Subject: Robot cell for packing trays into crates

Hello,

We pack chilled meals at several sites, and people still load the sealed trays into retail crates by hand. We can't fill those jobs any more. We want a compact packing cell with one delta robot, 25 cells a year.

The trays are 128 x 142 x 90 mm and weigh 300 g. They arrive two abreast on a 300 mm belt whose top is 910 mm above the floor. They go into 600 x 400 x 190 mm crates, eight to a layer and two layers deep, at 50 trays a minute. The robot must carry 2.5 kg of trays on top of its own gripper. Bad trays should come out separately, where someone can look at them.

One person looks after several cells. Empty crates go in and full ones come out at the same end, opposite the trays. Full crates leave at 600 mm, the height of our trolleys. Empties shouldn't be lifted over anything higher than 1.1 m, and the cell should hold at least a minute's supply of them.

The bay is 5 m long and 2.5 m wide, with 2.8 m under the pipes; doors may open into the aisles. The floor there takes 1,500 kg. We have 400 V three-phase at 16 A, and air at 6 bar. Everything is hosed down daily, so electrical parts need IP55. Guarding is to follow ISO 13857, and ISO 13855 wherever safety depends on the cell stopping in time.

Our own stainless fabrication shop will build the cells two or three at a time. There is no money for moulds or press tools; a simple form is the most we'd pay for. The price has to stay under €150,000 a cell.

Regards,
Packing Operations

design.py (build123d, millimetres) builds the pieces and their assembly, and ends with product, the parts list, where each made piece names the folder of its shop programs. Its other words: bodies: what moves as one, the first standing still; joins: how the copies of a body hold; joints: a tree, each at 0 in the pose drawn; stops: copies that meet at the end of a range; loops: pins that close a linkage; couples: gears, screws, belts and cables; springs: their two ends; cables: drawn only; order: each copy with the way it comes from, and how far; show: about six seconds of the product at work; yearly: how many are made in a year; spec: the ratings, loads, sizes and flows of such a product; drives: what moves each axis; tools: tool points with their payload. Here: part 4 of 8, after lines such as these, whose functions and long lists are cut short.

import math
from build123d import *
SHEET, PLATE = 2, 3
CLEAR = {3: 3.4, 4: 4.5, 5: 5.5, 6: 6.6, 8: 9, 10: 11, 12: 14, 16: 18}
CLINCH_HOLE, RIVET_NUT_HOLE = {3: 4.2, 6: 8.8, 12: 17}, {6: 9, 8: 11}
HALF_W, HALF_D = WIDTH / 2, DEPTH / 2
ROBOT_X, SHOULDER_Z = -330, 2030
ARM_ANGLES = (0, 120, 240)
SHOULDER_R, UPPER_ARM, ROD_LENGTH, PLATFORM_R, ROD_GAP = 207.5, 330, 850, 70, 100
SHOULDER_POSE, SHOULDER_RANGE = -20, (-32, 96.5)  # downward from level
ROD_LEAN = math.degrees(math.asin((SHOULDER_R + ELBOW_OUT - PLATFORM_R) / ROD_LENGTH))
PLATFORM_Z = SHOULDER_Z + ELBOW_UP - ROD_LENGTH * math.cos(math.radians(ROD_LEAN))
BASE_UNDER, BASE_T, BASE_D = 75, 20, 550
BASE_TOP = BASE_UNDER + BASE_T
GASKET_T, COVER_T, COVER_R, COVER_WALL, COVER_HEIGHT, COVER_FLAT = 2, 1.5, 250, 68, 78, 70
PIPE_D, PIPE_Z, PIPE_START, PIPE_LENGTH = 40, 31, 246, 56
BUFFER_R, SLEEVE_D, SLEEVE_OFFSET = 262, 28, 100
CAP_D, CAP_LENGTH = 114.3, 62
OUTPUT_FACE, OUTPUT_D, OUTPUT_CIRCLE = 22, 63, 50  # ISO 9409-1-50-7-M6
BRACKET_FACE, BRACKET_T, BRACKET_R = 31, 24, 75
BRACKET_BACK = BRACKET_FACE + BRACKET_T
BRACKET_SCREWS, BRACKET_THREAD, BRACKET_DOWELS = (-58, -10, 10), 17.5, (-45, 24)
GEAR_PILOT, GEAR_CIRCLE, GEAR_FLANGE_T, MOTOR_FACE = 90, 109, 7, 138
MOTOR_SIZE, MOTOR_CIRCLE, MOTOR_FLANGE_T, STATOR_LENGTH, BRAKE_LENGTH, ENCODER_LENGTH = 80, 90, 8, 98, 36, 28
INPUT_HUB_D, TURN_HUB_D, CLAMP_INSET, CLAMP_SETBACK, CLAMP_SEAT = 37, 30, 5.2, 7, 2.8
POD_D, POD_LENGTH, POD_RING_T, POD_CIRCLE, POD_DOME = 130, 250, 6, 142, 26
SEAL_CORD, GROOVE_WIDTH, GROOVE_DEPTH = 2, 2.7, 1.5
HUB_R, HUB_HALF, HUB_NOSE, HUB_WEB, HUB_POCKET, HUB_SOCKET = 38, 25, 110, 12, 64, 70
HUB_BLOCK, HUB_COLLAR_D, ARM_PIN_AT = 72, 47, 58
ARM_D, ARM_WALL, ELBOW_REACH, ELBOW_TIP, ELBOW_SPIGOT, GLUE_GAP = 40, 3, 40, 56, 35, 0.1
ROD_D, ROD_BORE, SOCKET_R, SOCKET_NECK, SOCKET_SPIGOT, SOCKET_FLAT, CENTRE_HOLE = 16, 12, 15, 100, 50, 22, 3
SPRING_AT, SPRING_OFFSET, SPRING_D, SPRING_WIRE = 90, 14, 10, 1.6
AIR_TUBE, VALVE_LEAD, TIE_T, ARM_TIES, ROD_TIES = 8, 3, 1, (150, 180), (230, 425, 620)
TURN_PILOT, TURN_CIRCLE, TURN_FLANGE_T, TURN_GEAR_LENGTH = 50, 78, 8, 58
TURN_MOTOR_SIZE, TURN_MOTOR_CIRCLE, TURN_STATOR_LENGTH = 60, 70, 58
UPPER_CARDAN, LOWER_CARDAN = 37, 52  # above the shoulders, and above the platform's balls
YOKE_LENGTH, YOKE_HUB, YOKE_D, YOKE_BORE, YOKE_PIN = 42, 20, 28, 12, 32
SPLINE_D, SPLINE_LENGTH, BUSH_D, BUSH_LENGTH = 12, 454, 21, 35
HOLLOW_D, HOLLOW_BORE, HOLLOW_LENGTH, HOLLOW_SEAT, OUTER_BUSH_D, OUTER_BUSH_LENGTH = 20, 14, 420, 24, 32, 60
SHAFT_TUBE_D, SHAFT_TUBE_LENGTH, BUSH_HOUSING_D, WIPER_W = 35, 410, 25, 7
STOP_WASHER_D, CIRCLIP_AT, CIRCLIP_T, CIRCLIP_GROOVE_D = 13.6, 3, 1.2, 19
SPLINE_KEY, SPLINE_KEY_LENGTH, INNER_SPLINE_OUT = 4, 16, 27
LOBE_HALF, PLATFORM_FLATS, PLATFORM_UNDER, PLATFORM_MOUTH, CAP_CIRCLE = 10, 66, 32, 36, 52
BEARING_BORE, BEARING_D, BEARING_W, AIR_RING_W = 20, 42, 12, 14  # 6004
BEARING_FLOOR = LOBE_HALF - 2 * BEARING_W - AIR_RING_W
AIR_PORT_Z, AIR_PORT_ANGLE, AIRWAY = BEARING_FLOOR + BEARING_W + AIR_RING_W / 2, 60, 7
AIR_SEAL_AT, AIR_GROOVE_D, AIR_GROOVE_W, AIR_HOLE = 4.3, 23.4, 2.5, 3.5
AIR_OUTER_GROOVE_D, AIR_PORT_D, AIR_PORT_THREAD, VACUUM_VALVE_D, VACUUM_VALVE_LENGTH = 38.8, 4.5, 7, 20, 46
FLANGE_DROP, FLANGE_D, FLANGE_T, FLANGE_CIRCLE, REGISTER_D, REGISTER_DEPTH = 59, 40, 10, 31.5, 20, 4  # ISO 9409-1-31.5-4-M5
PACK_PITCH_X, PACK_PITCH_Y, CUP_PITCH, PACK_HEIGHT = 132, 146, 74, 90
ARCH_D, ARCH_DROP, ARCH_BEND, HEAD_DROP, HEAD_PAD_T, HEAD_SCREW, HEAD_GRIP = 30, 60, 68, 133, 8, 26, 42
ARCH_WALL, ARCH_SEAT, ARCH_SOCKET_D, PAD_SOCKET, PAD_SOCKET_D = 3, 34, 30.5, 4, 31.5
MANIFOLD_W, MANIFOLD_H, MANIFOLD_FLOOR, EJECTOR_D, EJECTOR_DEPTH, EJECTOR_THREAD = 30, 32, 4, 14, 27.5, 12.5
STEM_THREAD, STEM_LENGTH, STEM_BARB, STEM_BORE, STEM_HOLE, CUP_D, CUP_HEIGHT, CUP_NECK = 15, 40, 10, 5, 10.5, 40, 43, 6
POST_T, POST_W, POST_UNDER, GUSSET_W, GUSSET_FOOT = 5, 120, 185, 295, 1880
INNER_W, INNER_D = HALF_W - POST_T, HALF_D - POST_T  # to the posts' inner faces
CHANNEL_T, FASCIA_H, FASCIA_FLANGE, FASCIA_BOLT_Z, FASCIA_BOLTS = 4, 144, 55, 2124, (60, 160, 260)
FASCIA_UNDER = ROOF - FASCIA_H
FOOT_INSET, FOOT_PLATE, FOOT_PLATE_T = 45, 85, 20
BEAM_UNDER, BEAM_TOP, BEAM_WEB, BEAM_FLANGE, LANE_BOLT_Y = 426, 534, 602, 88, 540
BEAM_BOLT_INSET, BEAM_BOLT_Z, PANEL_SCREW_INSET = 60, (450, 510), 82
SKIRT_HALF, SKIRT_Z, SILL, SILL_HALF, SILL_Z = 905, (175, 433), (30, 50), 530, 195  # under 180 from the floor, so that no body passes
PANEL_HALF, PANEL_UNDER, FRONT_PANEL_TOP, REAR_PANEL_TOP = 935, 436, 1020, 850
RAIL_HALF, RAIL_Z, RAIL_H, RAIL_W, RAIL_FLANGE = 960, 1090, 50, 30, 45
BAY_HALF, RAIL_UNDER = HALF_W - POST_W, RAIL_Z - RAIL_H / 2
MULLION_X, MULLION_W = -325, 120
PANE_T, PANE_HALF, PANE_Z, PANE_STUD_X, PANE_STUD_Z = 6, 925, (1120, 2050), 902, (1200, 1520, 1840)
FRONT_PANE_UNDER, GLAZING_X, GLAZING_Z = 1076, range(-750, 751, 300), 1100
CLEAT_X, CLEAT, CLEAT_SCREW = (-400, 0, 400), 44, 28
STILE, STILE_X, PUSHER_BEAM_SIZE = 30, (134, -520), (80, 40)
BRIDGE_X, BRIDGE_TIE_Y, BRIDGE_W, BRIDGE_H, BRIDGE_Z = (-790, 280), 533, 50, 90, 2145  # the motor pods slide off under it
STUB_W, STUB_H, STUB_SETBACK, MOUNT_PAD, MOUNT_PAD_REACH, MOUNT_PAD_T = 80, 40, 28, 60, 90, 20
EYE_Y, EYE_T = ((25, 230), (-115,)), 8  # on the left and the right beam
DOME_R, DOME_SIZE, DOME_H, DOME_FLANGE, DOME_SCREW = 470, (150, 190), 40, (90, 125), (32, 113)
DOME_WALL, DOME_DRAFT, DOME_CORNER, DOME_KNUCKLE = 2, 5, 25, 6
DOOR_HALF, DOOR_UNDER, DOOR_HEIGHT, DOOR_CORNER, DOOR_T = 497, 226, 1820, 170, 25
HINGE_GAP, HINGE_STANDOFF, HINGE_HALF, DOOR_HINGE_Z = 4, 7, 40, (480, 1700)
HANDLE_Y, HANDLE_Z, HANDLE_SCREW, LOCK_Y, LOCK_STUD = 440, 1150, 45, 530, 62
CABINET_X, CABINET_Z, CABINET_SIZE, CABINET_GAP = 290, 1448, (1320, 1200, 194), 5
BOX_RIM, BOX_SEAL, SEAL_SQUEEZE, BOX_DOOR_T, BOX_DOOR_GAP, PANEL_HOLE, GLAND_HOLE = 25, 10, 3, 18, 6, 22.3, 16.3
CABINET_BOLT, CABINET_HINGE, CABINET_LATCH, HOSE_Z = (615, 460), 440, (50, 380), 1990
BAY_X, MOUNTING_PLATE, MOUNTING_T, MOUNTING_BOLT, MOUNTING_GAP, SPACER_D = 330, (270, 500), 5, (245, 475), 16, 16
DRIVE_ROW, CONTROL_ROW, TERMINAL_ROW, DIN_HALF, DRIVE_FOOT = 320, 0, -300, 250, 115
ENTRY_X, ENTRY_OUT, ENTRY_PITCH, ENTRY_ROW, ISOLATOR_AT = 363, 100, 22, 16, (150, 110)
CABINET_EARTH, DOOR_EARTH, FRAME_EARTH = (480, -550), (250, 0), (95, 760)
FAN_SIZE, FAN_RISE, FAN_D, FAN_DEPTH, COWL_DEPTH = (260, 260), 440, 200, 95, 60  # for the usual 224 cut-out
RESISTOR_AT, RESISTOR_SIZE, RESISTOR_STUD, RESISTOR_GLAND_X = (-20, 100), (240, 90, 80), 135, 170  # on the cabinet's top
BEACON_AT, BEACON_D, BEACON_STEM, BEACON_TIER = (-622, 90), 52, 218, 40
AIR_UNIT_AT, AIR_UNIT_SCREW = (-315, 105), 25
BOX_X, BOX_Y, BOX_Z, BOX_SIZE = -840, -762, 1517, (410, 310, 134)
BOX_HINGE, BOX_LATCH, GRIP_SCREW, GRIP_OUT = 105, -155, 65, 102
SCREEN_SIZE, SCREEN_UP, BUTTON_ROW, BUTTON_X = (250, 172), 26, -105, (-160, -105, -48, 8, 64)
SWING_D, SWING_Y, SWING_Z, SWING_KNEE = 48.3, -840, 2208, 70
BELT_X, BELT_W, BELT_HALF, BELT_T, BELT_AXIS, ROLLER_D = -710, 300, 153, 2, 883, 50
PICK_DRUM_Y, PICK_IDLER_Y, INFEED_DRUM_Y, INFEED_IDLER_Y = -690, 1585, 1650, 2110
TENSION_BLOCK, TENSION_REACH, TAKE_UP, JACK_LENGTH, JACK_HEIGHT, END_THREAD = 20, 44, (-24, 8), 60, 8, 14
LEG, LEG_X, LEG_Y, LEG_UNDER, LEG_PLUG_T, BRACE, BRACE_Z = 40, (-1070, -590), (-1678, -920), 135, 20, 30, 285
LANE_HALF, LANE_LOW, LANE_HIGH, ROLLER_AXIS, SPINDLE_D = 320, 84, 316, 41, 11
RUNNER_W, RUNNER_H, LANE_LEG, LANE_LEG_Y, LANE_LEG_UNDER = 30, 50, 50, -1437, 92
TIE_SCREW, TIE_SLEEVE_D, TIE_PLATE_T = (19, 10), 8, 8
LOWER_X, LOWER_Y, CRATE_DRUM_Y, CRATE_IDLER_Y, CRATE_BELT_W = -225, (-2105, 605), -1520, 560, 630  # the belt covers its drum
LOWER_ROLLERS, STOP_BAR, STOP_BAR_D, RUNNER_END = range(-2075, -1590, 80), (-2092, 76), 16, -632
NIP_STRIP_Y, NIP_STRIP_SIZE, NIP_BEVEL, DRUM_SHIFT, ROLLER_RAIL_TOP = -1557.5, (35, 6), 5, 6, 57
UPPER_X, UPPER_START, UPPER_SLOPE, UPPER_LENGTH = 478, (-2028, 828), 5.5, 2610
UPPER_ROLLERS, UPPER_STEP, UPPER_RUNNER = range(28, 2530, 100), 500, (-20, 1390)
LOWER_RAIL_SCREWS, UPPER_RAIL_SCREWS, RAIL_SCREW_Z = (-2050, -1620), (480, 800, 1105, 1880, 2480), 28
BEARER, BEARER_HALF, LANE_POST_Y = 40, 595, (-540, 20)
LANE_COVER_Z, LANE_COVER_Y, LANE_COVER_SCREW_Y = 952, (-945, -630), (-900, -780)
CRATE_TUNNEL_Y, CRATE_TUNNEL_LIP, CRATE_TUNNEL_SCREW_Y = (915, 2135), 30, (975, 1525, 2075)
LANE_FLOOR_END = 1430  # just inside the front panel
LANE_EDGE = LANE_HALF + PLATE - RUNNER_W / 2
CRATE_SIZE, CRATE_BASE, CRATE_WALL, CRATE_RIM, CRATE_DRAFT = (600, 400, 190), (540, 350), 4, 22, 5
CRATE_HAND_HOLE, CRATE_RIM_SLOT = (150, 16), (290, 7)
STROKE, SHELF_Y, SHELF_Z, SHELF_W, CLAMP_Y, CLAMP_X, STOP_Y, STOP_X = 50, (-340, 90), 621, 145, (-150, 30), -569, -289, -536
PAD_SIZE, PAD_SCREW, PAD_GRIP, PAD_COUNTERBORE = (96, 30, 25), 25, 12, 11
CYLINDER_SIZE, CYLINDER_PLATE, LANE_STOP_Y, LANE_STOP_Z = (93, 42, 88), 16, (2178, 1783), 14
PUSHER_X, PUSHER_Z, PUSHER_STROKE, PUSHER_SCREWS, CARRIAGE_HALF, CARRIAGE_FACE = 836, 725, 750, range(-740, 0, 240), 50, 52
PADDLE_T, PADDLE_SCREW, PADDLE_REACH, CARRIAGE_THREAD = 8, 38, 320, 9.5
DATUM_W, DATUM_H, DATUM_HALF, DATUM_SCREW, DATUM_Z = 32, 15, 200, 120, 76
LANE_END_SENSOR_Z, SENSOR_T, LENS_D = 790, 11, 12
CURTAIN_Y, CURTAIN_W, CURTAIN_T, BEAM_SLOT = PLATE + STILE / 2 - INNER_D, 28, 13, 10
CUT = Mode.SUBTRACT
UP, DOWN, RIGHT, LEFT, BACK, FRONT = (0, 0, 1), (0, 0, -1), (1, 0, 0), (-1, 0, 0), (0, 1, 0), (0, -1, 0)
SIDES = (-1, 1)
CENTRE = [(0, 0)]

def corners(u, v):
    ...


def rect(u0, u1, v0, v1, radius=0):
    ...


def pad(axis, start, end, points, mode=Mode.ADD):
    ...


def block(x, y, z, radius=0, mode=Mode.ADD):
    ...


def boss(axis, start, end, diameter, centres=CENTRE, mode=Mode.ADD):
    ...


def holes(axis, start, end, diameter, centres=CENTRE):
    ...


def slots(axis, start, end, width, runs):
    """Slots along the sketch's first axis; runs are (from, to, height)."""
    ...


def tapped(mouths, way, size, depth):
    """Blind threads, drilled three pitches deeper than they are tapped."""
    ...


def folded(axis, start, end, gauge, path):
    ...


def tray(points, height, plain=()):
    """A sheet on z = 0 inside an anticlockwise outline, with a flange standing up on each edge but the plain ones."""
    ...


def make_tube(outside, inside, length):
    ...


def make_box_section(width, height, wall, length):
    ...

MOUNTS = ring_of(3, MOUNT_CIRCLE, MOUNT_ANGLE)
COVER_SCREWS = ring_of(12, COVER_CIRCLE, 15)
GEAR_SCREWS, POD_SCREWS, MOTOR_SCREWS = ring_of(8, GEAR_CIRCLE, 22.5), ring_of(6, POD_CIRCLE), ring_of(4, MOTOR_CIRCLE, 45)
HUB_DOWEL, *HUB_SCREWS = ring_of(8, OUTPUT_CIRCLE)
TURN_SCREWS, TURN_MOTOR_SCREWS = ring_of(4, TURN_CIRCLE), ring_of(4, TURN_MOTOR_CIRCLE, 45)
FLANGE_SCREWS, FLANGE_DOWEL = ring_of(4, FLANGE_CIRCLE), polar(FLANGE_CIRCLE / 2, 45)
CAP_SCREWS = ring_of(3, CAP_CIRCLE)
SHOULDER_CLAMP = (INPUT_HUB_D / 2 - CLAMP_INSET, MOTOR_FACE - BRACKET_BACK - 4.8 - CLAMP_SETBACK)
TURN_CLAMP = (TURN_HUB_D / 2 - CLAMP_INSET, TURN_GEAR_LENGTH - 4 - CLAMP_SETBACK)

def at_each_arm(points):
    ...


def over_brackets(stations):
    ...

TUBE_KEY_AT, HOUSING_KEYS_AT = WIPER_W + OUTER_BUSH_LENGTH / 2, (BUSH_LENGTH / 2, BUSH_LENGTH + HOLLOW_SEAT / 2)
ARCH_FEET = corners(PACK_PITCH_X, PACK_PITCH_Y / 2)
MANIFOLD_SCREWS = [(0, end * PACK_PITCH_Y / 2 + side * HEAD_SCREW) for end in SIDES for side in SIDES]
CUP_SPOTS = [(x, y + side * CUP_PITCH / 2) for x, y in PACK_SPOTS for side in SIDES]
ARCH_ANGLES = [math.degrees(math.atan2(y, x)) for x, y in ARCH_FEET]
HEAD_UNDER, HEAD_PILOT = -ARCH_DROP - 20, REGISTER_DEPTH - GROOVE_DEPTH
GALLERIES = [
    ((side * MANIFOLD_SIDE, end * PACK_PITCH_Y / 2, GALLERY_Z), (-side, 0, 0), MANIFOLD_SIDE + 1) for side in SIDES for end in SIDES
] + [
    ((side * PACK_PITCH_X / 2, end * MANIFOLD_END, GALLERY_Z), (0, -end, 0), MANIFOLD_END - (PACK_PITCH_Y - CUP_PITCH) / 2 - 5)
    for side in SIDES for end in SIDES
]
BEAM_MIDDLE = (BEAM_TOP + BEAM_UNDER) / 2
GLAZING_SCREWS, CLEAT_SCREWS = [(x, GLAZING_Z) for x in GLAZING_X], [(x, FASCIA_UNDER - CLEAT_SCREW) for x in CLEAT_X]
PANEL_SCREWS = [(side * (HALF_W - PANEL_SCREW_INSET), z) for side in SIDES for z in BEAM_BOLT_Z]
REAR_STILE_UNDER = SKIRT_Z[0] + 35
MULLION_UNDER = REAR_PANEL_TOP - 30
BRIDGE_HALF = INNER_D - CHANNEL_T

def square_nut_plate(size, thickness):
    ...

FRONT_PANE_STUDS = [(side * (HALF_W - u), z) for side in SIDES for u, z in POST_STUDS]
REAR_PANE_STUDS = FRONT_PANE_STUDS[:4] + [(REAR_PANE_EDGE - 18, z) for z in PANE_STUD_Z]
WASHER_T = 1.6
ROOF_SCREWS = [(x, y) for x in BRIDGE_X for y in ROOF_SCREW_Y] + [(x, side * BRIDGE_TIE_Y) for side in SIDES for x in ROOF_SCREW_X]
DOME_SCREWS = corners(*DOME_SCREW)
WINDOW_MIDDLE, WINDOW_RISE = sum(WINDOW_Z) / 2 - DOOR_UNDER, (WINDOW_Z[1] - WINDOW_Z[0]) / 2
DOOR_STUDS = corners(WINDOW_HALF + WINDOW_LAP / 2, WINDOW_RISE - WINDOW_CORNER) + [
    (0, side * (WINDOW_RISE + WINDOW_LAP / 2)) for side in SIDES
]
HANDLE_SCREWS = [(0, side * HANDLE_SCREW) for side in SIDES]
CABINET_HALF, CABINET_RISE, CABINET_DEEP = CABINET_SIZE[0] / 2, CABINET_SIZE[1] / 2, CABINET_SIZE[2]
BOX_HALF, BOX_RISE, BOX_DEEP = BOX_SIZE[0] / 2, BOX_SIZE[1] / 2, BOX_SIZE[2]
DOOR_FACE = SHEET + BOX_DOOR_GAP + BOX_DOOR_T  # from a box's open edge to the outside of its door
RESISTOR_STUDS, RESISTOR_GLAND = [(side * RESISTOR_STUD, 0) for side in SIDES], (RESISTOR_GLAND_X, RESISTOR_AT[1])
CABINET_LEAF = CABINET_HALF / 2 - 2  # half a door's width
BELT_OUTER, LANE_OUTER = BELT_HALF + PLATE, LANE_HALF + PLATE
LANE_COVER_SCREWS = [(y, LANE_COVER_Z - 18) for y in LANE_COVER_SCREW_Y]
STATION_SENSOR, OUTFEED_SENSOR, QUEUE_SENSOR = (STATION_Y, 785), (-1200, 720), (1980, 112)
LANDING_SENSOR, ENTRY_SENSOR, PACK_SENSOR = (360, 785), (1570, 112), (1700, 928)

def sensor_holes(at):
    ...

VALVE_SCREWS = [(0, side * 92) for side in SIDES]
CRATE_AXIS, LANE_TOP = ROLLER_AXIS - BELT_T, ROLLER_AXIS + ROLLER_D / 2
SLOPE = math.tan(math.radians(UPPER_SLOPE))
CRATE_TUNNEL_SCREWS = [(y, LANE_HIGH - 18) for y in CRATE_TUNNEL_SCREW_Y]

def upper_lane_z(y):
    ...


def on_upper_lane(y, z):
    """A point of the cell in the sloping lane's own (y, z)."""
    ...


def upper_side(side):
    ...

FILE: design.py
def make_left_upper_side():
    with BuildPart() as plate:
        upper_side(-1)
        fillet(plate.edges().filter_by(Axis.X).group_by(Axis.Z)[-1], 16)
        holes("X", -LANE_OUTER, 0, 3, sensor_holes(QUEUE_SENSOR) + sensor_holes(ENTRY_SENSOR))
        holes("X", -LANE_OUTER, 0, LENS_D + 1, [QUEUE_SENSOR, ENTRY_SENSOR])
        holes("X", -LANE_OUTER, 0, CLINCH_HOLE[6], [on_upper_lane(*at) for at in LANE_COVER_SCREWS])
    return plate.part


def make_right_upper_side():
    with BuildPart() as plate:
        upper_side(1)
        pad("X", 0, LANE_OUTER, [(0, LANE_LOW), (UPPER_STEP, LANE_LOW, 6), (UPPER_STEP, LANE_HIGH), (0, LANE_HIGH)], CUT)
        fillet(plate.edges().filter_by(Axis.X).group_by(Axis.Z)[-1], 16)
    return plate.part


def roller_rail(stations, screws, end):
    """A strip whose holes carry the rollers' spindles; y = 0 at the first."""
    first = stations[0]
    pad("X", -POST_T / 2, POST_T / 2, rect(-20, end - first, 12, ROLLER_RAIL_TOP, 3))
    holes("X", -POST_T, POST_T, SPINDLE_D + 0.3, [(y - first, ROLLER_AXIS) for y in stations])
    holes("X", -POST_T, POST_T, 5, [(y - first, RAIL_SCREW_Z) for y in screws])


def make_lower_roller_rail():
    with BuildPart() as rail:
        roller_rail(LOWER_ROLLERS, LOWER_RAIL_SCREWS, NIP_STRIP_Y + 8)
    return rail.part


def make_upper_roller_rail():
    with BuildPart() as rail:
        roller_rail(UPPER_ROLLERS, UPPER_RAIL_SCREWS, UPPER_ROLLERS[-1] + 20)
    return rail.part


def make_nip_strip():  # its bevels follow the crate belt and the first roller, under 5 from each over its whole height
    width, thickness = NIP_STRIP_SIZE
    with BuildPart() as strip:
        block((-width / 2, width / 2), (0, thickness), (-LANE_HALF + 1, LANE_HALF - 1))
        chamfer(strip.edges().filter_by(Axis.Z).group_by(Axis.Y)[0], NIP_BEVEL)
    return strip.part


def make_stop_bar():
    with BuildPart() as bar:
        boss("Z", -LANE_HALF, LANE_HALF, STOP_BAR_D)
        for side in SIDES:
            tapped([(0, 0, side * LANE_HALF)], (0, 0, -side), 6, END_THREAD)
    return bar.part


def make_lower_runner():
    return make_box_section(RUNNER_W, RUNNER_H, SHEET, RUNNER_END - LOWER_Y[0])


def make_upper_runner():
    tube = make_box_section(RUNNER_W, RUNNER_H, SHEET, UPPER_RUNNER[1] - UPPER_RUNNER[0])
    with BuildPart() as runner:
        add(tube)
        holes("X", -RUNNER_W, RUNNER_W, TIE_SLEEVE_HOLE, RUNNER_HOLES)
    return runner.part


TIE_HALF, TIE_W, TIE_H, TIE_SLEEVE_HOLE = LANE_OUTER - RUNNER_W, LANE_LEG + 10, 40, TIE_SLEEVE_D + 0.2
TIE_UNDER = (RUNNER_H + TIE_H) / 2
UPPER_LEG_TOP = upper_lane_z(LANE_LEG_Y) - TIE_UNDER * math.hypot(1, SLOPE)
LEG_TIE_Y = on_upper_lane(LANE_LEG_Y, UPPER_LEG_TOP)[0]
RUNNER_HOLES = [(v, LEG_TIE_Y - UPPER_RUNNER[0] + u) for u, v in corners(*TIE_SCREW)]
BEARER_TOP = BEAM_TOP + BEARER
BEARER_NUTS = [(0, BEARER_HALF + side * LANE_BOLT_Y) for side in SIDES]
UPPER_LEG_LENGTH, LANE_POST_LENGTHS = UPPER_LEG_TOP - LANE_LEG_UNDER, [upper_lane_z(y) - BEARER_TOP for y in LANE_POST_Y]


def make_lane_tie():
    return make_box_section(TIE_W, TIE_H, SHEET, 2 * TIE_HALF)


def make_runner_sleeve():  # keeps the screws from crushing the runner
    return make_tube(TIE_SLEEVE_D, TIE_SLEEVE_D - 2, RUNNER_W)


def make_tie_end_plate():
    u, v = [size / 2 - SHEET - 0.1 for size in (TIE_W, TIE_H)]
    with BuildPart() as plate:
        block((-u, u), (-v, v), (-TIE_PLATE_T, 0), 3)
        holes("Z", -TIE_PLATE_T, 0, 5, corners(*TIE_SCREW))
    return plate.part


def make_lower_lane_leg():
    return make_box_section(LANE_LEG, LANE_LEG, SHEET, BEAM_TOP - TIE_UNDER - LANE_LEG_UNDER)


def make_sloped_post(width, depth, length):
    tube = make_box_section(width, depth, SHEET, length + depth)
    with BuildPart() as post:
        add(tube)
        split(bisect_by=Plane((0, 0, length), z_dir=(0, SLOPE, 1)), keep=Keep.BOTTOM)
    return post.part


def make_upper_lane_leg():
    return make_sloped_post(LANE_LEG, LANE_LEG, UPPER_LEG_LENGTH)


def make_front_lane_post():
    return make_sloped_post(20, BEARER, LANE_POST_LENGTHS[0])


def make_rear_lane_post():
    return make_sloped_post(20, BEARER, LANE_POST_LENGTHS[1])


def make_lane_leg_plug():
    with BuildPart() as plate:
        square_nut_plate(LANE_LEG, LEG_PLUG_T)
    return plate.part


def make_lane_bearer():
    tube = make_box_section(BEARER, BEARER, PLATE, 2 * BEARER_HALF)
    with BuildPart() as bearer:
        add(tube)
        holes("Y", 0, BEARER, RIVET_NUT_HOLE[8], BEARER_NUTS)
    return bearer.part


def make_lane_end_stop():
    return make_box_section(BRACE, BRACE, SHEET, 2 * LANE_OUTER)


def make_lane_floor():  # lies on the upper lane's feet, and keeps hands from reaching up between the rollers
    half = LANE_HALF - 8
    with BuildPart() as floor:
        block((-half, half), (CRATE_TUNNEL_Y[0], LANE_FLOOR_END), (PLATE, PLATE + SHEET), 4)
    return floor.part


LANE_COVER_W = UPPER_X - LANE_OUTER - BELT_X - BELT_OUTER - SHEET


def make_lane_cover():  # drawn upside down: x from the upper lane toward the belt
    length = LANE_COVER_Y[1] - LANE_COVER_Y[0]
    with BuildPart() as cover:
        tray([(0, 0), (LANE_COVER_W, 0), (LANE_COVER_W, length), (0, length)], 30)
        block((LANE_COVER_W - 5, LANE_COVER_W), (PICK_DRUM_Y - 55 - LANE_COVER_Y[0], length), (0, 30), mode=CUT)  # clears the drum's bearing
        holes("X", 0, LANE_COVER_W, 7.5, [(y - LANE_COVER_Y[0], LANE_COVER_Z - z) for y, z in LANE_COVER_SCREWS])
    return cover.part


def make_crate_tunnel():  # drawn upside down; it lies between the upper lane's walls, flush with their top
    with BuildPart() as roof:
        tray([point[:2] for point in rect(-LANE_HALF, LANE_HALF, *CRATE_TUNNEL_Y)], CRATE_TUNNEL_LIP)
        holes("X", -LANE_HALF, LANE_HALF, CLINCH_HOLE[6], [(y, LANE_HIGH - z) for y, z in CRATE_TUNNEL_SCREWS])
    return roof.part


def crate_half(axis, z):
    """From a crate's middle to its sloping wall, at the height z of a lane."""
    return CRATE_BASE[axis] / 2 + (z - LANE_TOP) * math.tan(math.radians(CRATE_DRAFT))


def make_crate():
    (length, width, height), lean = CRATE_SIZE, math.tan(math.radians(CRATE_DRAFT))
    with BuildPart() as crate:
        with BuildSketch():
            RectangleRounded(*CRATE_BASE, 14)
        extrude(amount=height, taper=-CRATE_DRAFT)
        block((-length / 2, length / 2), (-width / 2, width / 2), (height - CRATE_RIM, height), 10)
        with BuildSketch(Plane.XY.offset(CRATE_WALL)):
            RectangleRounded(*[size - 2 * CRATE_WALL * (1 - lean) for size in CRATE_BASE], 10)
        extrude(amount=height, taper=-CRATE_DRAFT, mode=CUT)
        hand, slot = CRATE_HAND_HOLE[0] / 2, CRATE_RIM_SLOT[0] / 2
        slots("Y", -width, width, CRATE_HAND_HOLE[1], [(-hand, hand, height - CRATE_RIM - 10)])
        slots("Z", height - 10, height, CRATE_RIM_SLOT[1], [(-slot, slot, side * (width / 2 - 6)) for side in SIDES])
    return crate.part


# ---------------------------------------------------------------- crate handling
CYLINDER_SCREWS = [(-18, -36), (18, -74)]  # (x, z) in a cylinder's underside
PAD_SCREWS = [(side * PAD_SCREW, 0) for side in SIDES]
PADDLE_SCREWS = [(side * PADDLE_SCREW, 0) for side in SIDES]
PISTON_HOME = 8 - CYLINDER_SIZE[2]
GUIDE_RODS = [(-32, 0), (32, 0)]


def make_guided_cylinder():  # z along the stroke, y up
    x, y, length = CYLINDER_SIZE[0] / 2, CYLINDER_SIZE[1] / 2, CYLINDER_SIZE[2]
    with BuildPart() as body:
        block((-x, x), (-y, y), (-length, 0), 3)
        holes("Z", -length, 0, 16.06, GUIDE_RODS)
        holes("Z", PISTON_HOME, PISTON_HOME + 12 + STROKE, 25)
        holes("Z", PISTON_HOME, 0, 12.06)
        holes("Y", -y, 10 - y, 6, CYLINDER_SCREWS)
    return body.part


def make_cylinder_slide():
    with BuildPart() as slide:
        block((-45, 45), (-15, 15), (CYLINDER_PLATE - 10, CYLINDER_PLATE), 3)
        boss("Z", -CYLINDER_SIZE[2], CYLINDER_PLATE - 10, 16, GUIDE_RODS)
        boss("Z", PISTON_HOME, CYLINDER_PLATE - 10, 12)
        boss("Z", PISTON_HOME, PISTON_HOME + 12, 24.94)
        holes("Z", CYLINDER_PLATE - 10, CYLINDER_PLATE, 6, PAD_SCREWS)
    return slide.part


def make_crate_pad():
    x, y, thickness = PAD_SIZE[0] / 2, PAD_SIZE[1] / 2, PAD_SIZE[2]
    with BuildPart() as shoe:
        block((-x, x), (-y, y), (0, thickness))
        holes("Z", 0, thickness, CLEAR[6], PAD_SCREWS)
        holes("Z", PAD_GRIP, thickness, PAD_COUNTERBORE, PAD_SCREWS)
    return shoe.part


SHELF_EDGE = LOWER_X - LANE_OUTER
SIDE_CYLINDERS = [(CLAMP_X, CLAMP_Y[0]), (CLAMP_X, CLAMP_Y[1]), (STOP_X, STOP_Y)]


def make_cylinder_shelf():  # origin on its top, against the lane
    with BuildPart() as shelf:
        folded("Y", *SHELF_Y, PLATE, [(0, -60), (0, 0), (-SHELF_W, 0)])
        holes("Z", -PLATE, 0, CLEAR[6], [(x + v - SHELF_EDGE, y + u) for x, y in SIDE_CYLINDERS for u, v in CYLINDER_SCREWS])
    return shelf.part


def make_stop_bracket():  # origin under the lane, on the cylinder's face
    with BuildPart() as bracket:
        folded("X", -LANE_EDGE, LANE_EDGE, PLATE, [(0, -75), (0, 0), (-45, 0)])
        for side in SIDES:
            pad("Y", -PLATE, 0, [(side * 70, -75), (side * LANE_EDGE, -75), (side * LANE_EDGE, -24)], CUT)
        holes("Y", -PLATE, 0, CLEAR[6], [(u, LANE_STOP_Z + v) for u, v in CYLINDER_SCREWS])
    return bracket.part


def make_datum_strip():  # the clamps press the crate against it
    with BuildPart() as strip:
        pad(
            "Z", -DATUM_H / 2, DATUM_H / 2,
            [(0, -DATUM_HALF), (0, DATUM_HALF), (-DATUM_W, DATUM_HALF - DATUM_W), (-DATUM_W, DATUM_W - DATUM_HALF)]
        )
        tapped([(0, side * DATUM_SCREW, 0) for side in SIDES], LEFT, 5, END_THREAD)
    return strip.part


def make_rodless_cylinder():  # y down, z out from the wall, x = 0 at the carriage's home; the stroke is along +x
    start, end = -CARRIAGE_HALF, PUSHER_STROKE + CARRIAGE_HALF
    with BuildPart() as barrel:
        pad("X", start, end, [(-20, 0), (20, 0), (20, 34), (10, 34), (16, 42), (-16, 42), (-10, 34), (-20, 34)])
        for x in ((start - 25, start), (end, end + 25)):
            block(x, (-21, 21), (0, 48), 3)
        holes("X", start, end, 25, [(0, 21)])
        holes("Z", 0, 8, 6, [(-x, 0) for x in PUSHER_SCREWS])
    return barrel.part

def make_pusher_carriage():
    with BuildPart() as carriage:
        block((-CARRIAGE_HALF, CARRIAGE_HALF), (-22, 22), (34.1, CARRIAGE_FACE))
        pad("X", -CARRIAGE_HALF, CARRIAGE_HALF, [(-10.1, 34), (10.1, 34), (16.2, 42.1), (-16.2, 42.1)], CUT)
        holes("Z", CARRIAGE_FACE - CARRIAGE_THREAD, CARRIAGE_FACE, 6, PADDLE_SCREWS)
    return carriage.part


def make_paddle_plate():
    with BuildPart() as plate:
        block((-CARRIAGE_HALF, CARRIAGE_HALF), (-22, 22), (0, PADDLE_T), 5)
        holes("Z", 0, PADDLE_T, CLEAR[6], PADDLE_SCREWS)
    return plate.part


def make_pusher_paddle():
    return make_box_section(BRACE, BRACE, SHEET, PADDLE_REACH)


VALVE_STATIONS = range(-60, 61, 20)


def make_valve_block():
    with BuildPart() as valves:
        block((-24, 24), (-106, 106), (0, PANE_T), 5)
        block((-30, 30), (-76, 76), (PANE_T, 40))
        for y in VALVE_STATIONS:
            block((-28, 28), (y - 8, y + 8), (40, 72), 2)
        holes("Z", 0, PANE_T, CLEAR[6], VALVE_SCREWS)
    return valves.part


# ---------------------------------------------------------------- where each copy stands
def on(point, way):
    """A piece's origin at point, with its z along way."""
    return Plane(point, z_dir=way).location


def spot(frame, x=0, y=0, z=0):
    return [round(v, 4) for v in (frame * Pos(x, y, z)).position]


def heading(frame, way):
    return [round(v, 6) for v in (frame * Pos(*way)).position - frame.position]


def spread(frames, centres, z, way=UP):
    return [frame * on((u, v, z), way) for frame in frames for u, v in centres]


def each(frames, *places):
    return [frame * place for frame in frames for place in places]


HALF_TURN, OVER = Rot(0, 0, 180), Rot(180, 0, 0)
ALONG_X, ALONG_Y = Plane.YZ.location, Rot(-90, 0, 0)
TWO_WAYS = [Pos(), HALF_TURN]
PLACES = {}


def copies(piece, name):
    return [place * piece for place in PLACES[name]]


ROBOT = Pos(ROBOT_X, 0, SHOULDER_Z)
SHOULDERS = [ROBOT * Rot(0, 0, angle) * Pos(SHOULDER_R, 0, 0) for angle in ARM_ANGLES]
DRIVE_FRAMES = each(SHOULDERS, ALONG_Y)
MOTORS = each(DRIVE_FRAMES, Pos(0, 0, MOTOR_FACE))
ARMS = each(SHOULDERS, Rot(0, SHOULDER_POSE, 0))
HUBS = each(ARMS, ALONG_Y)
ELBOW_BALLS = each(ARMS, *[Pos(UPPER_ARM, side * ROD_GAP / 2, 0) * Rot(-90 * side, 0, 0) for side in SIDES])
PLATFORM = Pos(ROBOT_X, 0, PLATFORM_Z)
LOBES = [PLATFORM * Rot(0, 0, angle) * Pos(PLATFORM_R, 0, 0) for angle in ARM_ANGLES]
PLATFORM_BALLS = each(LOBES, *[Pos(0, side * ROD_GAP / 2, 0) * Rot(-90 * side, 0, 0) for side in SIDES])
RODS = each(LOBES, *[Pos(0, side * ROD_GAP / 2, 0) * Rot(0, ROD_LEAN, 0) * Rot(0, 0, -90 * side) for side in SIDES])
SOCKETS = each(RODS, Pos(), Pos(0, 0, ROD_LENGTH) * OVER)
COVER = ROBOT * Pos(0, 0, BASE_TOP + GASKET_T - 0.3)  # the gasket is squeezed by 0.3
TURN_GEAR = ROBOT * Pos(0, 0, BASE_TOP)
TURN_MOTOR = TURN_GEAR * Pos(0, 0, TURN_GEAR_LENGTH) * HALF_TURN
CLAMP_PORTS = [
    (frame * Pos(0, 0, BRACKET_BACK), SHOULDER_CLAMP, MOTOR_SIZE) for frame in DRIVE_FRAMES
] + [(TURN_GEAR, TURN_CLAMP, TURN_MOTOR_SIZE)]
CARDANS = [ROBOT * Pos(0, 0, UPPER_CARDAN) * OVER, PLATFORM * Pos(0, 0, LOWER_CARDAN)]
YOKES = each(CARDANS, Pos(), OVER * Rot(0, 0, 90))
SHAFT_TUBE = ROBOT * Pos(0, 0, UPPER_CARDAN - YOKE_LENGTH + YOKE_HUB - SHAFT_TUBE_LENGTH) * Rot(0, 0, 90)
SPLINE = CARDANS[1] * Pos(0, 0, YOKE_LENGTH) * Rot(0, 0, 90)
BUSH_HOUSING = SPLINE * Pos(0, 0, INNER_SPLINE_OUT)
AIR_PORT = PLATFORM * Pos(0, 0, AIR_PORT_Z) * Rot(0, 0, AIR_PORT_ANGLE)
VACUUM_VALVE = AIR_PORT * Pos(PLATFORM_FLATS / 2, 0, 0) * Rot(0, 90, 0)
TOOL_BEARINGS = [PLATFORM * Pos(0, 0, z) for z in (BEARING_FLOOR, LOBE_HALF - BEARING_W)]
HEAD = PLATFORM * Pos(0, 0, -FLANGE_DROP)
MANIFOLDS = [HEAD * turn * Pos(PACK_PITCH_X, 0, -HEAD_DROP) for turn in TWO_WAYS]
GALLERY_MOUTHS = [on(mouth, -Vector(way)) for mouth, way, _ in GALLERIES]
CUP_LIP = -MANIFOLD_H - STEM_LENGTH - CUP_HEIGHT
PLACES |= {
    "Robot base": [ROBOT * Pos(0, 0, BASE_UNDER)],
    "Cover gasket": [TURN_GEAR],
    "Robot cover": [COVER * Pos(0, 0, COVER_HEIGHT) * OVER],
    "Cable pipe": [COVER * on((0, PIPE_START, PIPE_Z), BACK)],
    "Motor cap": [COVER * Pos(0, 0, COVER_HEIGHT + COVER_T)],
    "Motor cap lid": [COVER * Pos(0, 0, COVER_HEIGHT + COVER_T + CAP_LENGTH)],
    "Cover screw": spread([COVER], COVER_SCREWS, COVER_T),
    "Cable sleeve": each(SHOULDERS, Pos(0, SLEEVE_OFFSET, BASE_TOP)),
    "Arm buffer": spread([ROBOT], at_each_arm([(BUFFER_R, 0)]), BASE_UNDER, DOWN),
    "Gearbox bracket": each(DRIVE_FRAMES, Pos(0, 0, BRACKET_FACE)),
    **{
        name: each(SHOULDERS, Pos(x, BRACKET_FACE + BRACKET_T / 2, BASE_UNDER - 10))
        for name, x in zip(("Bracket dowel", "Diamond pin"), BRACKET_DOWELS)
    },
    "Bracket screw": spread([ROBOT], over_brackets(BRACKET_SCREWS), BASE_TOP),
    "Shoulder gearbox": each(DRIVE_FRAMES, Pos(0, 0, BRACKET_BACK)),
    "Shoulder output bearing": each(DRIVE_FRAMES, Pos(0, 0, OUTPUT_FACE + 19), Pos(0, 0, OUTPUT_FACE + 37)),
    "Shoulder output": each(HUBS, Pos(0, 0, OUTPUT_FACE)),
    "Shoulder input hub": each(DRIVE_FRAMES, Pos(0, 0, OUTPUT_FACE + 68.2)),
    "Shoulder shaft seal": each(DRIVE_FRAMES, Pos(0, 0, BRACKET_FACE)),
    "Gearbox screw": spread(DRIVE_FRAMES, GEAR_SCREWS, BRACKET_BACK + GEAR_FLANGE_T),
    "Shoulder stator": MOTORS,
    "Shoulder rotor": MOTORS,
    "Shoulder brake": each(MOTORS, Pos(0, 0, STATOR_LENGTH)),
    "Shoulder encoder": each(MOTORS, Pos(0, 0, STATOR_LENGTH + BRAKE_LENGTH)),
    "Motor screw": spread(MOTORS, MOTOR_SCREWS, MOTOR_FLANGE_T),
    "Pod seal": each(DRIVE_FRAMES, Pos(0, 0, BRACKET_BACK - GROOVE_DEPTH / 2)),
    "Pod ring": each(DRIVE_FRAMES, Pos(0, 0, BRACKET_BACK)),
    "Pod tube": each(DRIVE_FRAMES, Pos(0, 0, BRACKET_BACK + POD_RING_T)),
    "Pod end": each(DRIVE_FRAMES, Pos(0, 0, BRACKET_BACK + POD_RING_T + POD_LENGTH + POD_DOME) * OVER),
    "Pod screw": spread(DRIVE_FRAMES, POD_SCREWS, BRACKET_FACE, DOWN),
    "Arm hub": HUBS,
    "Hub dowel": spread(HUBS, [HUB_DOWEL], OUTPUT_FACE - HUB_WEB),
    "Hub screw": spread(HUBS, HUB_SCREWS, OUTPUT_FACE - HUB_WEB, DOWN),
    "Hub cap": spread(HUBS, CENTRE, -HUB_HALF, DOWN),
    "Arm tube": each(ARMS, Pos(HUB_NOSE - HUB_SOCKET, 0, 0) * Rot(0, 90, 0)),
    "Arm pin": spread(HUBS, [(ARM_PIN_AT, 0)], -HUB_HALF),
    "Elbow": each(ARMS, Pos(UPPER_ARM - ELBOW_REACH, 0, 0) * Rot(0, 90, 0)),
    "Ball bar": each(ARMS, Pos(UPPER_ARM, 0, 0) * ALONG_Y),
    "Ball stud": ELBOW_BALLS + PLATFORM_BALLS,
    "Rod": each(RODS, Pos(0, 0, SOCKET_NECK)),
    "Rod socket": SOCKETS,
    "Socket liner": SOCKETS,
    "Spring pin": each(SOCKETS, Pos(0, 0, SPRING_AT) * ALONG_Y),
    "Rod spring": each(
        SOCKETS[0:2] + SOCKETS[4:6] + SOCKETS[8:10], *[Pos(0, side * SPRING_OFFSET, SPRING_AT) * Rot(0, 90, 0) for side in SIDES]
    ),
    "Arm tie": [ARMS[1] * Pos(x, 0, 0) * ALONG_X for x in ARM_TIES],
    "Rod tie": [RODS[2] * Pos(0, 0, z) for z in ROD_TIES],
    "Rotation gearbox": [TURN_GEAR],
    "Rotation output": [TURN_GEAR],
    "Rotation input hub": [TURN_GEAR * Pos(0, 0, 26)],
    "Rotation gearbox screw": spread([TURN_GEAR], TURN_SCREWS, TURN_FLANGE_T),
    "Clamping screw": [frame * on((CLAMP_SEAT, *at), RIGHT) for frame, at, _ in CLAMP_PORTS],
    "Access plug": [frame * on((size / 2, *at), RIGHT) for frame, at, size in CLAMP_PORTS],
    "Rotation stator": [TURN_MOTOR],
    "Rotation rotor": [TURN_MOTOR],
    "Rotation encoder": [TURN_MOTOR * Pos(0, 0, TURN_STATOR_LENGTH)],
    "Rotation motor screw": spread([TURN_MOTOR], TURN_MOTOR_SCREWS, MOTOR_FLANGE_T),
    "Cardan yoke": YOKES,
    "Cardan cross": CARDANS,
    "Yoke pin": each([YOKES[0], *YOKES[2:]], on((0, -YOKE_D / 2, -YOKE_PIN), BACK)),
    "Tube pin": [YOKES[1] * on((0, -SHAFT_TUBE_D / 2, -YOKE_PIN), BACK)],
    "Shaft tube": [SHAFT_TUBE],
    "Outer spline bush": [SHAFT_TUBE * Pos(0, 0, WIPER_W)],
    "Spline wiper": [SHAFT_TUBE],
    "Hollow spline": [BUSH_HOUSING * Pos(0, 0, BUSH_LENGTH)],
    "Spline circlip": [BUSH_HOUSING * Pos(0, 0, BUSH_LENGTH + HOLLOW_LENGTH - CIRCLIP_AT - CIRCLIP_T)],
    "Bush housing": [BUSH_HOUSING],
    "Spline bush": [BUSH_HOUSING],
    "Spline key": [SHAFT_TUBE * Pos(SHAFT_TUBE_D / 2 - SPLINE_KEY, 0, TUBE_KEY_AT)] + [
        BUSH_HOUSING * Pos(BUSH_HOUSING_D / 2 - SPLINE_KEY, 0, z) for z in HOUSING_KEYS_AT
    ],
    "Spline shaft": [SPLINE],
    "Stop washer": [SPLINE * Pos(0, 0, SPLINE_LENGTH)],
    "Stop washer screw": [SPLINE * Pos(0, 0, SPLINE_LENGTH + SHEET)],
    "Platform": [PLATFORM],
    "Tool bearing outer ring": TOOL_BEARINGS,
    "Tool bearing inner ring": TOOL_BEARINGS,
    "Air ring": [AIR_PORT],
    "Air ring seal": [AIR_PORT * Pos(0, 0, side * AIR_SEAL_AT) for side in SIDES],
    "Air ring outer seal": [AIR_PORT * Pos(0, 0, side * AIR_SEAL_AT) for side in SIDES],
    "Vacuum valve": [VACUUM_VALVE],
    "Air fitting": [VACUUM_VALVE * Pos(0, 0, VACUUM_VALVE_LENGTH)],
    "Bearing cap": [PLATFORM * Pos(0, 0, LOBE_HALF)],
    "Bearing cap screw": spread([PLATFORM], CAP_SCREWS, LOBE_HALF + PLATE),
    "Tool flange": [HEAD],
    "Head dowel": spread([HEAD], [FLANGE_DOWEL], -6),
    "Head seal": [HEAD * Pos(0, 0, REGISTER_DEPTH - GROOVE_DEPTH / 2)],
    "Head hub": [HEAD],
    "Head arch": [HEAD * Rot(0, 0, angle) * Pos(ARCH_SEAT, 0, -ARCH_DROP) for angle in ARCH_ANGLES],
    "Head pad": [HEAD * Pos(x, y, -HEAD_DROP) * Rot(0, 0, 90) for x, y in ARCH_FEET],
    "Head screw": spread([HEAD], FLANGE_SCREWS, -HEAD_GRIP, DOWN),
    "Head manifold": MANIFOLDS,
    "Manifold fitting": each(MANIFOLDS, *GALLERY_MOUTHS[:2]),
    "Gallery plug": each(MANIFOLDS, *GALLERY_MOUTHS[2:]),
    "Manifold washer": spread(MANIFOLDS, MANIFOLD_SCREWS, -MANIFOLD_H, DOWN),
    "Manifold screw": spread(MANIFOLDS, MANIFOLD_SCREWS, -MANIFOLD_H - 1, DOWN),
    "Air distributor": [HEAD * on((0, 0, HEAD_UNDER), DOWN)],
    "Vacuum ejector": spread(MANIFOLDS, CUP_SPOTS, 0),
    "Cup stem": spread(MANIFOLDS, CUP_SPOTS, -MANIFOLD_H),
    "Suction cup": spread(MANIFOLDS, CUP_SPOTS, -MANIFOLD_H - STEM_LENGTH),
}


def upright(point, way):
    """A frame with z along way and y up."""
    return Plane(point, x_dir=Vector(UP).cross(Vector(way)), z_dir=way).location


def on_wall(points, y, way):
    return [on((x, y, z), way) for x, z in points]


FEET = corners(HALF_W - FOOT_INSET, HALF_D - FOOT_INSET)
FASCIAS = [(turn * Pos(0, -HALF_D, 0), HALF_W) for turn in TWO_WAYS] + [
    (turn * Rot(0, 0, 90) * Pos(0, -HALF_W, 0), HALF_D) for turn in TWO_WAYS
]
ROOF_BOLTS = [
    face * on((side * (half - u), 0, FASCIA_BOLT_Z), FRONT) for face, half in FASCIAS for side in SIDES for u in FASCIA_BOLTS
]
BEAM_BOLTS = [on((x, y, z), (x, 0, 0)) for x, y in corners(HALF_W, HALF_D - BEAM_BOLT_INSET) for z in BEAM_BOLT_Z]
STUB_Z = SHOULDER_Z + BASE_TOP + MOUNT_PAD_T + STUB_H / 2
CLEATS = [Pos(x, PANE_T - INNER_D, FASCIA_UNDER) for x in CLEAT_X]
PANE_WASHERS = on_wall(GLAZING_SCREWS, -INNER_D - CHANNEL_T - PANE_T, FRONT) + on_wall(CLEAT_SCREWS, -INNER_D, FRONT)
ROOF_PANE = Pos(0, 0, BRIDGE_Z + BRIDGE_H / 2)
DOMES = [ROOF_PANE * Pos(ROBOT_X, 0, PANE_T) * Rot(0, 0, angle) * Pos(DOME_R, 0, 0) for angle in ARM_ANGLES]
DOORS = each(TWO_WAYS, upright((HALF_W, 0, DOOR_UNDER), LEFT))
DOOR_PANES = each(DOORS, Pos(0, WINDOW_MIDDLE, SHEET))
TARGETS = each(TWO_WAYS, upright((HALF_W - SHEET, HANDLE_Y, HANDLE_Z), LEFT))
LOCKS = each(TWO_WAYS, upright((INNER_W, LOCK_Y, HANDLE_Z), LEFT))
PANE_STUDS = on_wall(FRONT_PANE_STUDS, -INNER_D, BACK) + on_wall(REAR_PANE_STUDS, INNER_D, FRONT) + spread(
    LOCKS, [(0, -LOCK_STUD), (0, LOCK_STUD)], 0
)
CABINET = upright((CABINET_X, HALF_D + CABINET_GAP, CABINET_Z), BACK)
BACKPLANE = CABINET * Pos(0, 0, SHEET + MOUNTING_GAP + MOUNTING_T)
BAYS = [BACKPLANE * Pos(side * BAY_X, 0, 0) for side in SIDES]
DIN_RAILS = each(BAYS, Pos(0, CONTROL_ROW, 0), Pos(0, TERMINAL_ROW, 0))
CABINET_DOORS = [
    CABINET * turn * Pos(CABINET_LEAF - CABINET_HALF, 0, CABINET_DEEP + DOOR_FACE) * Rot(0, 180, 0) for turn in TWO_WAYS
]
EARTH_STUDS = [CABINET * Pos(*CABINET_EARTH, SHEET), *each(CABINET_DOORS, Pos(*DOOR_EARTH, SHEET))]
VENTS = [CABINET * Pos(side * (CABINET_HALF - CABINET_LEAF), -side * FAN_RISE, CABINET_DEEP + DOOR_FACE) for side in SIDES]
RESISTOR, RESISTOR_ENTRY = [CABINET * Pos(x, CABINET_RISE, out) * ALONG_Y for x, out in (RESISTOR_AT, RESISTOR_GLAND)]
ENTRY = CABINET * Pos(ENTRY_X, -CABINET_RISE, ENTRY_OUT) * Rot(90, 0, 0)
BEACON = CABINET * on((BEACON_AT[0], CABINET_RISE, BEACON_AT[1]), BACK)
ISOLATOR = CABINET * on((CABINET_HALF, *ISOLATOR_AT), RIGHT)
AIR_UNIT = CABINET * Pos(-CABINET_HALF, *AIR_UNIT_AT) * Rot(0, -90, 0)
BOX = upright((BOX_X, BOX_Y, BOX_Z), FRONT)
BOX_FRONT = BOX * Pos(0, 0, BOX_DEEP + DOOR_FACE)
SCREEN = BOX_FRONT * Pos(0, SCREEN_UP, 0)
BUTTONS = [BOX_FRONT * Pos(x, BUTTON_ROW, 0) for x in BUTTON_X]
GRIPS = [BOX * Pos(side * BOX_HALF, 0, GRIP_OUT) * Rot(0, 90 * side, 0) for side in SIDES]
COUPLING = Pos(BOX_X, SWING_Y, BOX_Z + BOX_RISE)
HINGE_OUT = SHEET + BOX_DOOR_GAP - HINGE_STANDOFF
HINGES = each(TWO_WAYS, *[upright((HALF_W + HINGE_STANDOFF, -DOOR_HALF - HINGE_GAP, z), RIGHT) * HALF_TURN for z in DOOR_HINGE_Z])
HINGES += [
    CABINET * turn * Pos(
        -CABINET_HALF - HINGE_STANDOFF, side * CABINET_HINGE, CABINET_DEEP + HINGE_OUT
    ) * Rot(0, -90, 0) * HALF_TURN
    for turn in TWO_WAYS for side in SIDES
]
HINGES += [BOX * Pos(BOX_HALF + HINGE_STANDOFF, side * BOX_HINGE, BOX_DEEP + HINGE_OUT) * Rot(0, 90, 0) for side in SIDES]
LATCHES = [
    CABINET * turn * Pos(-CABINET_LATCH[0], side * CABINET_LATCH[1], CABINET_DEEP + DOOR_FACE) for turn in TWO_WAYS for side in SIDES
] + [BOX_FRONT * Pos(BOX_LATCH, 0, 0) * HALF_TURN]
PLACES |= {
    "Corner post": [Pos(-HALF_W, -HALF_D, POST_UNDER)],
    "Cabinet post": [Pos(HALF_W, HALF_D, POST_UNDER) * HALF_TURN],
    "Opposite post": each(TWO_WAYS, Pos(HALF_W, -HALF_D, POST_UNDER)),
    "Foot plate": [Pos(x, y, POST_UNDER) * Rot(0, 0, 90 * k) for k, (x, y) in enumerate(FEET)],
    "Main foot": [Pos(x, y, 0) * Rot(0, 0, 0 if x > 0 else 180) for x, y in FEET],
    "Foot lock nut": [on((x, y, POST_UNDER), DOWN) for x, y in FEET],
    "End fascia": [face * Pos(0, POST_T, FASCIA_UNDER) for face, _ in FASCIAS[:2]],
    "Side fascia": [face * Pos(0, POST_T, FASCIA_UNDER) for face, _ in FASCIAS[2:]],
    "Name plate": [Pos(0, -INNER_D, FASCIA_UNDER)],
    "Fascia bolt": [bolt * Pos(0, 0, POST_T if k == 1 else 0) for k, bolt in enumerate(ROOF_BOLTS)],  # the second also holds the swing arm
    "Fascia nut": each(ROOF_BOLTS, on((0, 0, -POST_T - CHANNEL_T), DOWN)),
    "Cross beam": [Pos(0, -BEAM_WEB, BEAM_MIDDLE), Pos(0, BEAM_WEB, BEAM_MIDDLE) * OVER],
    "Beam end plate": [Pos(x - POST_T / 2, y, BEAM_MIDDLE) for x, y in corners(INNER_W - POST_T / 2, HALF_D - BEAM_BOLT_INSET)],
    "Beam bolt": BEAM_BOLTS,
    "Beam nut": each(BEAM_BOLTS, on((0, 0, -2 * POST_T), DOWN)),
    "Skirt": each(TWO_WAYS, Pos(0, -INNER_D, SKIRT_Z[0])),
    "Door sill": each(TWO_WAYS, Pos(INNER_W - SILL[0] / 2, -SILL_HALF, SILL_Z) * ALONG_Y),
    "Window rail": [Pos(0, -INNER_D - CHANNEL_T, RAIL_UNDER)],
    "Rear window rail": [Pos(-RAIL_HALF, INNER_D - RAIL_W / 2, RAIL_Z) * ALONG_X],
    "Front panel": [Pos(0, -INNER_D, PANEL_UNDER)],
    "Rear panel": [Pos(0, INNER_D - PLATE, PANEL_UNDER)],
    "Front stile": [Pos(STILE_X[0], CURTAIN_Y, BEAM_TOP)],
    "Rear stile": [Pos(STILE_X[1], INNER_D + STILE / 2, REAR_STILE_UNDER)],
    "Pusher beam": [Pos(0, INNER_D, PUSHER_Z)],
    "Rear filler": [Pos(0, INNER_D, BEAM_TOP)],
    "Panel screw": each(TWO_WAYS, *on_wall(PANEL_SCREWS, -HALF_D, FRONT)),
    "Panel clinch nut": each(TWO_WAYS, *on_wall(PANEL_SCREWS, PLATE - INNER_D, BACK)),
    "Mullion": [Pos(MULLION_X, INNER_D, MULLION_UNDER)],
    "Bridge beam": [Pos(x, -BRIDGE_HALF, BRIDGE_Z) * ALONG_Y for x in BRIDGE_X],
    "Bridge tie": [Pos(BRIDGE_X[0] + BRIDGE_W / 2, side * BRIDGE_TIE_Y, BRIDGE_Z) * ALONG_X for side in SIDES],
    "Side stub": [
        Pos(ROBOT_X + MOUNTS[0][0], 0, STUB_Z) * turn * Pos(0, BRIDGE_W / 2 - BRIDGE_TIE_Y, 0) * ALONG_Y for turn in TWO_WAYS
    ],
    "End stub": [Pos(BRIDGE_X[0] + BRIDGE_W / 2, 0, STUB_Z) * ALONG_X],
    "Mount pad": [ROBOT * Pos(x, y, BASE_TOP) * Rot(0, 0, 90 * (k + 1)) for k, (x, y) in enumerate(MOUNTS)],
    "Robot bolt": spread([ROBOT], MOUNTS, BASE_TOP + MOUNT_PAD_T + PLATE),
    "Robot washer": spread([ROBOT], MOUNTS, BASE_TOP + MOUNT_PAD_T),
    "Lifting eye": [Pos(x, y, BRIDGE_Z + BRIDGE_H / 2) for x, stations in zip(BRIDGE_X, EYE_Y) for y in stations],
    "Roof rivet nut": spread([ROOF_PANE], ROOF_SCREWS, 0, DOWN),
    "Roof pane": [ROOF_PANE],
    "Roof washer": spread([ROOF_PANE], ROOF_SCREWS, PANE_T),
    "Roof screw": spread([ROOF_PANE], ROOF_SCREWS, PANE_T + WASHER_T),
    "Elbow dome": DOMES,
    "Dome washer": spread(DOMES, DOME_SCREWS, DOME_WALL),
    "Dome screw": spread(DOMES, DOME_SCREWS, DOME_WALL + WASHER_T),
    "Dome cap nut": spread(DOMES, DOME_SCREWS, -PANE_T, DOWN),
    "Front pane": [upright((0, PANE_T - INNER_D, FRONT_PANE_UNDER), FRONT)],
    "Infill pane": [upright((0, -INNER_D - CHANNEL_T, GLAZING_Z), FRONT)],
    "Pane washer": PANE_WASHERS,
    "Glazing screw": on_wall(GLAZING_SCREWS, -INNER_D - CHANNEL_T - PANE_T - WASHER_T, FRONT),
    "Glazing cap nut": on_wall(GLAZING_SCREWS, PANE_T - INNER_D, BACK),
    "Pane cleat": CLEATS,
    "Cleat nut": each(CLEATS, Pos(0, CLEAT_SCREW, CHANNEL_T)) + each(CLEATS, on((0, PLATE, -CLEAT_SCREW), BACK)),
    "Cleat screw": each(CLEATS, on((0, CLEAT_SCREW, -PLATE), DOWN)) + each(CLEATS, on((0, -PANE_T - WASHER_T, -CLEAT_SCREW), FRONT)),
    "Rear pane": [upright((-PANE_HALF, INNER_D, PANE_Z[0]), FRONT)],
    "Frame stud": PANE_STUDS,
    "Frame cap nut": each(PANE_STUDS, Pos(0, 0, PANE_T)),
    "Guard door": DOORS,
    "Door pane": DOOR_PANES,
    "Door stud": spread(DOOR_PANES, DOOR_STUDS, 0),
    "Door cap nut": spread(DOOR_PANES, DOOR_STUDS, PANE_T),
    "Fixed hinge leaf": HINGES,
    "Moving hinge leaf": HINGES,
    "Hinge pin": each(HINGES, on((0, 0, 0), FRONT)),
    "Door handle": each(TWO_WAYS, upright((HALF_W, HANDLE_Y, HANDLE_Z), RIGHT)),
    "Lock target": TARGETS,
    "Handle screw": spread(TARGETS, HANDLE_SCREWS, 8),
    "Guard lock": LOCKS,
    "Cabinet": [CABINET],
    "Cabinet floor": [CABINET * Pos(0, -CABINET_RISE, 0)],
    "Cabinet rim": [CABINET * Pos(0, 0, CABINET_DEEP)],
    "Cabinet door": CABINET_DOORS,
    "Cabinet door seal": each(CABINET_DOORS, Pos(0, 0, BOX_DOOR_T)),
    "Cabinet spacer": spread([CABINET], corners(*CABINET_BOLT), -CABINET_GAP),
    "Sealing washer": spread([CABINET], corners(*CABINET_BOLT), SHEET),
